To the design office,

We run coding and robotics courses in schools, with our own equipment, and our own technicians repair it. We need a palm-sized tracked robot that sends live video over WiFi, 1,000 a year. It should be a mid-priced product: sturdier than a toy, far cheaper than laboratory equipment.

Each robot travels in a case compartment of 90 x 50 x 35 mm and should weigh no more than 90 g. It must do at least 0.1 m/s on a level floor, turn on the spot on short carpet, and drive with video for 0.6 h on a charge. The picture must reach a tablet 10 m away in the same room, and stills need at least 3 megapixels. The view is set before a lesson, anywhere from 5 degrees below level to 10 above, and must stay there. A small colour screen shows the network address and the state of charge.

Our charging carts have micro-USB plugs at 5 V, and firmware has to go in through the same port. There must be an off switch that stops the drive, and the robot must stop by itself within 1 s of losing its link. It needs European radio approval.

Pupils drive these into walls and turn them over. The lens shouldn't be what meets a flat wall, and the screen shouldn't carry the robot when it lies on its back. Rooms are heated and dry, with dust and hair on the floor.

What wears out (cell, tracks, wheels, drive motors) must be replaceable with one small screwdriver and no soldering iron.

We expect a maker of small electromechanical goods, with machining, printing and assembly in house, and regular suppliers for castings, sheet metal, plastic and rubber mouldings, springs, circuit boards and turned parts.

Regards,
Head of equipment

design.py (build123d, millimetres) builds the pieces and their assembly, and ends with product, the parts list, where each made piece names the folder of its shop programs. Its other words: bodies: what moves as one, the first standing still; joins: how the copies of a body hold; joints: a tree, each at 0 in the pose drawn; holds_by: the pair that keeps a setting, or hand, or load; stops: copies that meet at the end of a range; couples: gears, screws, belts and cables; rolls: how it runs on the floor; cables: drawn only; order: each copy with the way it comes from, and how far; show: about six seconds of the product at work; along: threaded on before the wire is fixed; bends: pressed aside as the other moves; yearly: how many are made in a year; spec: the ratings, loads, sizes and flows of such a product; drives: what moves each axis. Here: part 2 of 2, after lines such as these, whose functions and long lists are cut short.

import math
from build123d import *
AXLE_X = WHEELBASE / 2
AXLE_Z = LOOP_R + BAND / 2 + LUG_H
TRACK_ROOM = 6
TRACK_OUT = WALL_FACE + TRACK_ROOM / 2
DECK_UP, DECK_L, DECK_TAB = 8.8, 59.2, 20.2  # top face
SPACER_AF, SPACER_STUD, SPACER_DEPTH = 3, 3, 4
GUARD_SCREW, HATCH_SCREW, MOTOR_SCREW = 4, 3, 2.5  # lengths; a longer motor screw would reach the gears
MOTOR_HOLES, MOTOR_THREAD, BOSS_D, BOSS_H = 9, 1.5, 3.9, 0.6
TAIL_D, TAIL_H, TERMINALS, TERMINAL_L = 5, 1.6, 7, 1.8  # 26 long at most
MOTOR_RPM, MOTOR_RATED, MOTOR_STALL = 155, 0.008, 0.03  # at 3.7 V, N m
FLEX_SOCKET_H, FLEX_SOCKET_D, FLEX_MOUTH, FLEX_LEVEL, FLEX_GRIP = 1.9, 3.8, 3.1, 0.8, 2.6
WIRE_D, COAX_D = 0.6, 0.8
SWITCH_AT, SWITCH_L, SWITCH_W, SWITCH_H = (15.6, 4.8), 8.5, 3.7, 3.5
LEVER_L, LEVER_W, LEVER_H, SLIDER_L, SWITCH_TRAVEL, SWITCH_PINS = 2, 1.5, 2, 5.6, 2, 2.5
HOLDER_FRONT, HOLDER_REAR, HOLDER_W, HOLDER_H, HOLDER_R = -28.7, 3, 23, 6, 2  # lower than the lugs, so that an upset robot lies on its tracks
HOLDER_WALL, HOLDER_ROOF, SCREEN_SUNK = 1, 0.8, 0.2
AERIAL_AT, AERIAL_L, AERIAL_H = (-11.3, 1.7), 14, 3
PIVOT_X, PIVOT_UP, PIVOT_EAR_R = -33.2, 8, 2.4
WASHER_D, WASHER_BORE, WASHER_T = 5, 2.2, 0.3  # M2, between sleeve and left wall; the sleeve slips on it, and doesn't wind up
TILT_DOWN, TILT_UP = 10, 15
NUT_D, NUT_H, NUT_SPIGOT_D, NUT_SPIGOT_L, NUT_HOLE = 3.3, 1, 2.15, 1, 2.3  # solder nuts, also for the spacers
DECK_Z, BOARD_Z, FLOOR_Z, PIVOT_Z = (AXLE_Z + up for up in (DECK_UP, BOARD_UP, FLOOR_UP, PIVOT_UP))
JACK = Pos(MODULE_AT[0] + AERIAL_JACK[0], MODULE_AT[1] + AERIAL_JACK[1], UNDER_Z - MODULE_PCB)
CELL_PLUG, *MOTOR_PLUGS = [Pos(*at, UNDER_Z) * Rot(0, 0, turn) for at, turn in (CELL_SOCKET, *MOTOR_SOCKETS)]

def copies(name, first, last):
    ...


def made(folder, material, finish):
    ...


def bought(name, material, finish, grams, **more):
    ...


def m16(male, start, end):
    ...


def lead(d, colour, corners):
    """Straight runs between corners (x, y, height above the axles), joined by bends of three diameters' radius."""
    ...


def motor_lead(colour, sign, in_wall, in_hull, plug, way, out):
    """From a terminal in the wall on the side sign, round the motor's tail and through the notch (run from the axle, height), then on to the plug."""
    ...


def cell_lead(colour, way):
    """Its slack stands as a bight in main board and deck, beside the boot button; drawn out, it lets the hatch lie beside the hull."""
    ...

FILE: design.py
def aerial_lead():
    """Up past the main board's edge and through the deck. A turn of slack in the holder lets that lie beside the hull."""
    x, y, z = JACK.position
    up, feed = z - AXLE_Z - 1.5, (HOLDER_W / 2 - HOLDER_WALL - 0.6, DECK_UP + AERIAL_AT[1])
    turn = [(x, -8.7, 11.3), (-24.5, -6.5, 11.4), (-24.5, 4.5, 11.4), (-13, 4, 11), (-13, -4, 9.6), (-23, -4, 9.6), (-23, *feed)]
    return lead(COAX_D, "grey", [(x, y - 2.5, up), (x, -11.1, up), (x, -10.9, 4.9), (x, -8.7, 7.6), *turn, (AERIAL_AT[0] - AERIAL_L / 2, *feed)])


UPPER_WAY, LOWER_WAY = [(0.75, TERMINALS / 2), (2.2, 3.2), (4.2, -0.3)], [(0.75, -TERMINALS / 2), (2.6, -3.2)]


def put(*names, way=None, travel=30):
    return {"put": list(names), **({"from": way, "travel": travel} if way else {})}


ABOVE, BELOW, FROM_LEFT, FROM_RIGHT = [0, 0, 1], [0, 0, -1], [0, -1, 0], [0, 1, 0]


def wall_steps(k, wall, outside, inside):
    return [put(wall), put(*copies("Spacer nut", 4 * k - 3, 4 * k), way=inside), put(*copies("Spacer", 4 * k - 3, 4 * k), way=outside)]


def motor_steps(k, outside, opposite):
    """It slides in through the opposite wall's window, plug first."""
    return [put(f"Gearbox-{k}", f"Motor-{k}", f"Motor shaft-{k}", way=opposite, travel=40), put(*copies("Motor screw", 2 * k - 1, 2 * k), way=outside), put(f"Motor plug-{k}", way=BELOW)]


def running_gear_steps(k, outside):
    """Both wheels stand on the hull, in view, while the track is stretched over their ribs. The guard comes last, led by shaft and pin."""
    return [*[put(f"{name}-{k}", way=outside) for name in ("Idler pin", "Idler", "Drive wheel", "Track", "Guard")], put(*copies("Guard screw", 4 * k - 3, 4 * k), way=outside)]


GEARMOTOR = "micro metal gear motor N20, 50:1, 6 V 250 rpm, stall 0.36 A at 6 V, with leads"
CELL = "lithium polymer pouch 7 x 17 x 30, 3.7 V, 320 mAh, 1.2 A, with protection board and thermistor"
SCREEN = "TFT display 1.14 inch, 240 x 135, ST7789, 3.3 V, with 8-way flex, contacts on its back"
CAMERA_UNIT = "camera module OV5640, 8.5 x 8.5, with 24-way flex, contacts on its back"
SLIDE_SWITCH = "miniature slide switch SS-12D00G2, one changeover, 0.5 A 50 V"
USB = "USB micro-B socket, upright, 5 V 1.8 A"
BUTTON = "tactile switch 3.9 x 2.9 x 2, surface mount, 1.6 N"
SOLDER_NUT = bought("surface-mount solder nut M1.6, 3.3 across, 1 high, tinned steel", "steel", "tin", 0.06, threads=[m16(False, [0, 0, -NUT_SPIGOT_L], [0, 0, NUT_H])])
WHITE = "#e4e4e2 plastic"

product = {
    "name": "Mini tracked WiFi camera robot",
    "yearly": 1000,
    "pieces": {
        "Left wall": made("left_wall", "FR4", WHITE),
        "Right wall": made("right_wall", "FR4", WHITE),
        "Deck": made("deck", "FR4", WHITE),
        "Floor": made("floor", "FR4", WHITE),
        "Hatch": made("hatch", "FR4", WHITE),
        "Front plate": made("front_plate", "FR4", WHITE),
        "Rear plate": made("rear_plate", "FR4", WHITE),
        "Guard": made("guard", "FR4", "#cfccc4 plastic"),
        "Main board": made("main_board", "FR4", "black plastic"),
        "Track": made("track", "rubber NR", "#26262b rubber"),
        "Drive wheel": made("drive_wheel", "acetal (POM)", "white plastic"),
        "Idler": made("idler", "acetal (POM)", "white plastic"),
        "Idler pin": made("idler_pin", "PA6", "#cfccc4 plastic"),
        "Pivot pin": made("pivot_pin", "brass C360", "brass"),
        "Screen holder": made("screen_holder", "resin", "#dcdad6 plastic"),
        "Camera holder": made("camera_holder", "resin", "#dcdcdc plastic"),
        "Friction sleeve": made("friction_sleeve", "silicone", "#dedbd2 rubber"),  # 70 Shore A
        "Cell pad": made("cell_pad", "foam", "black foam"),
        "Insulating sheet": made("insulating_sheet", "PET", "#d89a2a plastic"),
        "Solder fillet": bought("solder SAC305, as flowed", "tin solder", "tin", 0.04),  # bought as wire, and flowed in place
        "Spacer": bought("male-female hexagon standoff M1.6 x 6 + 3, 3 across flats, brass", "brass", "brass", 0.36,
                         threads=[m16(True, [0, 0, -0.5], [0, 0, -SPACER_STUD]), m16(False, [0, 0, TRACK_ROOM], [0, 0, TRACK_ROOM - SPACER_DEPTH])]),
        "Spacer nut": SOLDER_NUT,
        "Guard screw": {"bought": f"ISO7045 M1.6x{GUARD_SCREW}", "finish": "nickel"},
        "Motor screw": {"bought": f"ISO7045 M1.6x{MOTOR_SCREW}", "finish": "nickel"},
        "Hatch screw": {"bought": f"ISO7045 M1.6x{HATCH_SCREW}", "finish": "nickel"},
        "Hatch nut": SOLDER_NUT,
        "Pivot washer": bought(f"ptfe washer M2, {WASHER_BORE} x {WASHER_D} x {WASHER_T}", "ptfe", "white plastic", 0.01),
        "Gearbox": bought(GEARMOTOR, "brass", "brass", 3, threads=[m16(False, [x, 0, 0], [x, 0, -MOTOR_THREAD]) for x in (-MOTOR_HOLES / 2, MOTOR_HOLES / 2)]),
        "Motor": bought(GEARMOTOR, "steel", "zinc steel", 5.5),
        "Motor shaft": bought(GEARMOTOR, "steel", "steel", 1),
        "WiFi module": bought("WiFi module ESP32-S3-WROOM-1U-N16R8, 3.3 V", "circuit board with a steel shield", "nickel", 2),
        "Converter": bought("step-down converter module TPS82084, 2 A, with its coil inside", "circuit board with a ferrite coil", "#4a4a4e plastic", 0.04),
        "Switch": bought(SLIDE_SWITCH, "steel", "#c9bfa6 nickel", 0.24),
        "Switch lever": bought(SLIDE_SWITCH, "pom", "black plastic", 0.04),
        "USB socket": bought(USB, "stainless steel", "nickel", 0.2),
        "USB tongue": bought(USB, "LCP with copper contacts", "#30343c plastic", 0.05),
        "Boot button": bought(BUTTON, "steel on nylon", "nickel", 0.05),
        "Button plunger": bought(BUTTON, "nylon", "#4a4148 plastic", 0.01),
        "Camera socket": bought("flat-flex socket AFC07-S24FCA, 24 ways, 0.5 mm, bottom contacts", "LCP with copper contacts", "#e6dcc0 plastic", 0.25),
        "Screen socket": bought("flat-flex socket TE 1734839-8, 8 ways, 0.5 mm, top contacts", "LCP with copper contacts", "#e6dcc0 plastic", 0.12),
        "Cell socket": bought("JST ACH socket BM03B, 3 ways, 2 A", "nylon with copper contacts", "#e6dcc0 plastic", 0.04),
        "Cell plug": bought("JST ACH plug ACHR-03, keyed, 2 A", "nylon with copper contacts", "white plastic", 0.03),
        "Motor socket": bought("JST ACH socket BM02B, 2 ways, 2 A", "nylon with copper contacts", "#e6dcc0 plastic", 0.03),
        "Motor plug": bought("JST ACH plug ACHR-02, keyed, 2 A", "nylon with copper contacts", "white plastic", 0.02),
        "Cell": bought(CELL, "foil pouch, lithium polymer", "aluminium", 6.8),
        "Cell protection": bought(CELL, "circuit board under polyimide tape", "yellow plastic", 0.6),
        "Screen": bought(SCREEN, "backlight frame", "#202226 plastic", 1),
        "Screen pane": bought(SCREEN, "glass", "#1d3550 plastic", 0.8),
        "Screen flex": bought(SCREEN, "polyimide", "#c8691c plastic", 0.06, flexible=True),
        "Flex tape": bought(SCREEN, "conductive cloth tape", "#8a847a plastic", 0.01, flexible=True),
        "Aerial": bought("flex antenna 2.4 GHz, self-adhesive, with 80 mm of coaxial lead", "polyimide", "black plastic", 0.1),
        "Aerial plug": bought("U.FL plug", "brass", "brass", 0.03),
        "Camera": bought(CAMERA_UNIT, "steel can on a sensor board", "nickel", 0.45),
        "Lens": bought(CAMERA_UNIT, "plastic lens barrel", "black plastic", 0.08),
        "Camera flex": bought(CAMERA_UNIT, "polyimide", "#2b2926 plastic", 0.06, flexible=True),
    },
    "bodies": {
        "hull": ["Left wall-1"],
        "left drive wheel": ["Drive wheel-1", "Motor shaft-1"],
        "right drive wheel": ["Drive wheel-2", "Motor shaft-2"],
        "left idler": ["Idler-1"],
        "right idler": ["Idler-2"],
        "camera": ["Camera holder-1", "Camera-1", "Lens-1", "Friction sleeve-1", "Pivot pin-1"],
        "switch lever": ["Switch lever-1"],
    },
    "joins": [
        # The seams of front plate, rear plate and main board have pads and solder too, but their fillets aren't drawn
        *[[plate, wall, "solder"] for plate in ("Deck-1", "Floor-1", "Front plate-1", "Rear plate-1", "Main board-1") for wall in ("Left wall-1", "Right wall-1")],
        *[[f"Solder fillet-{k}", "Deck-1" if k <= 4 else "Floor-1", "solder"] for k in range(1, 9)],
        *[[part, "Main board-1", "solder"] for part in ("WiFi module-1", "Converter-1", "Switch-1", "USB socket-1", "Boot button-1", "Camera socket-1", "Screen socket-1", "Cell socket-1", *copies("Motor socket", 1, 2))],
        *[[f"Spacer nut-{k}", "Left wall-1" if k <= 4 else "Right wall-1", "solder"] for k in range(1, 9)],
        *[[f"Hatch nut-{k}", "Floor-1", "solder"] for k in (1, 2)],
        # Plugs and flexes are held by their sockets' latches and slide locks, and come out again
        *[[f"Motor plug-{k}", f"Motor socket-{k}", "press"] for k in (1, 2)],
        ["Cell plug-1", "Cell socket-1", "press"],
        ["Aerial plug-1", "WiFi module-1", "press"],
        ["Screen flex-1", "Screen socket-1", "press"],
        ["Camera flex-1", "Camera socket-1", "press"],
        # All glue is double-sided tape or the piece's own adhesive back
        ["Cell pad-1", "Hatch-1", "glue"],
        ["Cell-1", "Cell pad-1", "glue"],
        ["Insulating sheet-1", "Cell-1", "glue"],
        ["Screen holder-1", "Deck-1", "snap"],
        ["Screen-1", "Screen holder-1", "glue"],
        ["Aerial-1", "Screen holder-1", "glue"],
        ["Camera-1", "Camera holder-1", "glue"],
        ["Friction sleeve-1", "Pivot pin-1", "press"],
    ],
    "joints": [
        {"name": "left drive", "type": "hinge", "on": "hull", "moves": "left drive wheel", "at": [-AXLE_X, -TRACK_OUT, AXLE_Z], "axis": [0, -1, 0]},
        {"name": "right drive", "type": "hinge", "on": "hull", "moves": "right drive wheel", "at": [AXLE_X, TRACK_OUT, AXLE_Z], "axis": [0, -1, 0]},
        {"name": "left idler", "type": "hinge", "on": "hull", "moves": "left idler", "at": [AXLE_X, -TRACK_OUT, AXLE_Z], "axis": [0, -1, 0]},
        {"name": "right idler", "type": "hinge", "on": "hull", "moves": "right idler", "at": [-AXLE_X, TRACK_OUT, AXLE_Z], "axis": [0, -1, 0]},
        {"name": "camera tilt", "type": "hinge", "on": "hull", "moves": "camera", "at": [PIVOT_X, 0, PIVOT_Z], "axis": [0, 1, 0], "range": [-TILT_DOWN, TILT_UP],
         "holds_by": ["Right wall-1", "Camera holder-1"]},  # dry, and pressed together by the sleeve
        {"name": "switch", "type": "slide", "on": "hull", "moves": "switch lever", "at": [*SWITCH_AT, BOARD_Z + SWITCH_H], "axis": [0, 1, 0], "range": [0, SWITCH_TRAVEL],
         "holds_by": ["Switch lever-1", "Switch-1"]},  # its own detent
    ],
    "stops": [
        {"joint": "camera tilt", "at": -TILT_DOWN, "between": ["Camera holder-1", "Front plate-1"]},
        {"joint": "camera tilt", "at": TILT_UP, "between": ["Camera holder-1", "Front plate-1"]},
    ],
    "couples": [{"follows": f"{side} idler", "drive": f"{side} drive", "between": [f"Idler-{k}", f"Drive wheel-{k}"], "belt": f"Track-{k}"} for k, side in ((1, "left"), (2, "right"))],
    "drives": [{"joint": f"{side} drive", "by": [f"Gearbox-{k}", f"Motor shaft-{k}"], "rated": MOTOR_RATED, "peak": MOTOR_STALL, "speed": 6 * MOTOR_RPM} for k, side in ((1, "left"), (2, "right"))],
    "bends": [["Camera flex-1", "Camera-1"], ["Camera flex-1", "Camera holder-1"]],
    "rolls": {"along": [-1, 0, 0], "wheels": [["left drive", "Drive wheel-1"], ["right drive", "Drive wheel-2"]]},
    # Rails:
    #   VBUS  5 V, 0.65 A, from the USB socket: 0.15 A to the charger U6 (MCP73833), which reads the cell's thermistor
    #   VBAT  3.7 V, 1.2 A, from the cell through its protection board; red, black and yellow lead to J4 (2 A a contact)
    #   VIN   0.95 A at the peak: from VBUS through the diode D2 (1 A) while the cable is in, when Q2 parts it from the cell; else from VBAT through Q2 (4 A)
    #   VSYS  3.7 V, 0.45 A at the peak, for the two bridges, from VIN through Q1 (4 A); the slide switch works Q1's gate, and so cuts the drives.
    #         On the cable it is 4.6 V; the gauge reads that, and the controller leaves the bridges asleep
    #   +3V3  1 A, from VIN through the step-down converter U2 (2 A): controller 0.35 A, screen, microphone, the bridges' logic, and U3 and U4.
    #         The switch or the cable wakes U2, so the screen shows charging, full or a fault with the switch off too
    #   +2V8 and +1V5, 0.15 A each, from U3 and U4: camera
    # Loads and inputs:
    #   left motor   0.22 A stalled, bridge U5 (DRV8837, 1.8 A), red and black lead from J5 along the right wall
    #   right motor  0.22 A stalled, bridge U8 (DRV8837, 1.8 A), red and black lead from J6 along the left wall
    #   camera       parallel port and I2C of the controller U1, by its flex to J2
    #   screen       SPI of U1, by its flex to J3
    #   USB data     from the socket J1 through the TVS array U9 (TPD2EUSB30) to U1
    #   aerial       grey coaxial lead from U1's jack through the deck
    #   microphone, boot button, cell gauge and the charger's two status lines lie on the main board; there are no brakes and no encoders
    "cables": [
        motor_lead("red", 1, [*LOWER_WAY, (6.1, -1.8)], [(-16, 10.3, -1.8), (-2.5, 10.2, -0.3)], MOTOR_PLUGS[0], 0.5, 1.8),
        motor_lead("black", 1, [*UPPER_WAY, (6.1, -0.5)], [(-16.9, 11.3, -0.5), (-2.5, 11.2, 0.1)], MOTOR_PLUGS[0], -0.5, 1.8),
        motor_lead("red", -1, [*LOWER_WAY, (7, -1.6)], [(17.5, 0.6, -2.8)], MOTOR_PLUGS[1], 0.5, 3.2),
        motor_lead("black", -1, [*UPPER_WAY, (7.1, -0.6)], [(17.5, 0.6, -1.5)], MOTOR_PLUGS[1], -0.5, 3.2),
        cell_lead("yellow", -1), cell_lead("black", 0), cell_lead("red", 1),
        aerial_lead(),
    ],
    # Every thread is set with low-strength threadlocker, and the motor leads with a dab of silicone in their notches; neither is drawn
    "order": [
        {"group": "main board", "steps": [
            put("Main board-1"), put("WiFi module-1", "Cell socket-1", *copies("Motor socket", 1, 2), way=BELOW), put("Camera socket-1", "Screen socket-1", "Converter-1", way=ABOVE),
            put("Boot button-1", "Button plunger-1", way=ABOVE), put("USB socket-1", "USB tongue-1", way=ABOVE), put("Switch-1", "Switch lever-1", way=ABOVE),
            put("Aerial plug-1", way=BELOW)]},  # on the open bench; from here on the aerial hangs on its lead
        {"group": "right side", "steps": wall_steps(2, "Right wall-1", FROM_RIGHT, FROM_LEFT)},
        {"group": "pivot", "steps": [put("Pivot pin-1"), put("Camera holder-1", way=FROM_LEFT), put("Friction sleeve-1", way=FROM_LEFT), put("Pivot washer-1", way=FROM_LEFT)]},
        {"group": "floor", "steps": [put("Floor-1"), put(*copies("Hatch nut", 1, 2), way=ABOVE)]},
        {"group": "hatch", "steps": [put("Hatch-1"), put("Cell pad-1", way=ABOVE), put("Cell-1", "Cell protection-1", way=ABOVE), put("Insulating sheet-1", way=ABOVE)]},
        {"group": "screen holder", "steps": [put("Screen holder-1"), {"put": ["Aerial-1"], "path": [[0, -1, 0], [0, 0, -20]]}]},
        *wall_steps(1, "Left wall-1", FROM_LEFT, FROM_RIGHT),
        put("@main board", way=FROM_RIGHT),
        put("Front plate-1", "Rear plate-1", way=FROM_RIGHT),
        put("@pivot", way=FROM_RIGHT),
        put("@right side", way=FROM_RIGHT, travel=40),  # it squeezes the sleeve, and shuts the pivot pin in
        *motor_steps(1, FROM_LEFT, FROM_RIGHT),
        *motor_steps(2, FROM_RIGHT, FROM_LEFT),
        put("@floor", way=BELOW),
        put(*copies("Solder fillet", 5, 8), way=BELOW),
        {"put": ["Camera-1", "Lens-1", "Camera flex-1"], "path": [[-FLEX_GRIP - 0.1, 0, 0], [0, 0, 30]]},  # its flex is laid in and locked while the hull is open
        put("Deck-1", way=ABOVE),  # the aerial comes up through its front opening
        put(*copies("Solder fillet", 1, 4), way=ABOVE),  # the last soldering: cell, screen and running gear come after it
        put("Cell plug-1", way=BELOW),  # through the floor's window, with the hatch lying beside it; its slack is then drawn up beside the boot button
        put("@hatch", way=BELOW),
        put(*copies("Hatch screw", 1, 2), way=BELOW),
        put("@screen holder", way=ABOVE),
        {"put": ["Screen-1", "Screen pane-1", "Screen flex-1", "Flex tape-1"], "path": [[FLEX_GRIP + 0.1, 0, 0], [0, 0, 30]]},  # its flex is locked through the opening behind the holder
        *running_gear_steps(1, FROM_LEFT),
        *running_gear_steps(2, FROM_RIGHT),
    ],
    "show": [
        {"move": {"camera tilt": TILT_UP}, "seconds": 0.7},
        {"move": {"roll": 160}, "seconds": 1.8},
        {"move": {"camera tilt": -TILT_DOWN}, "seconds": 0.8},
        {"move": {"roll": 0}, "seconds": 1.8},
        {"move": {"camera tilt": 0}, "seconds": 0.5},
        {"move": {"switch": SWITCH_TRAVEL}, "seconds": 0.4},
    ],
    "spec": {"grams": 75, "size": [80, 44, 30.5], "volts": 3.7, "watts": 1.7, "run_hours": 0.6},
}
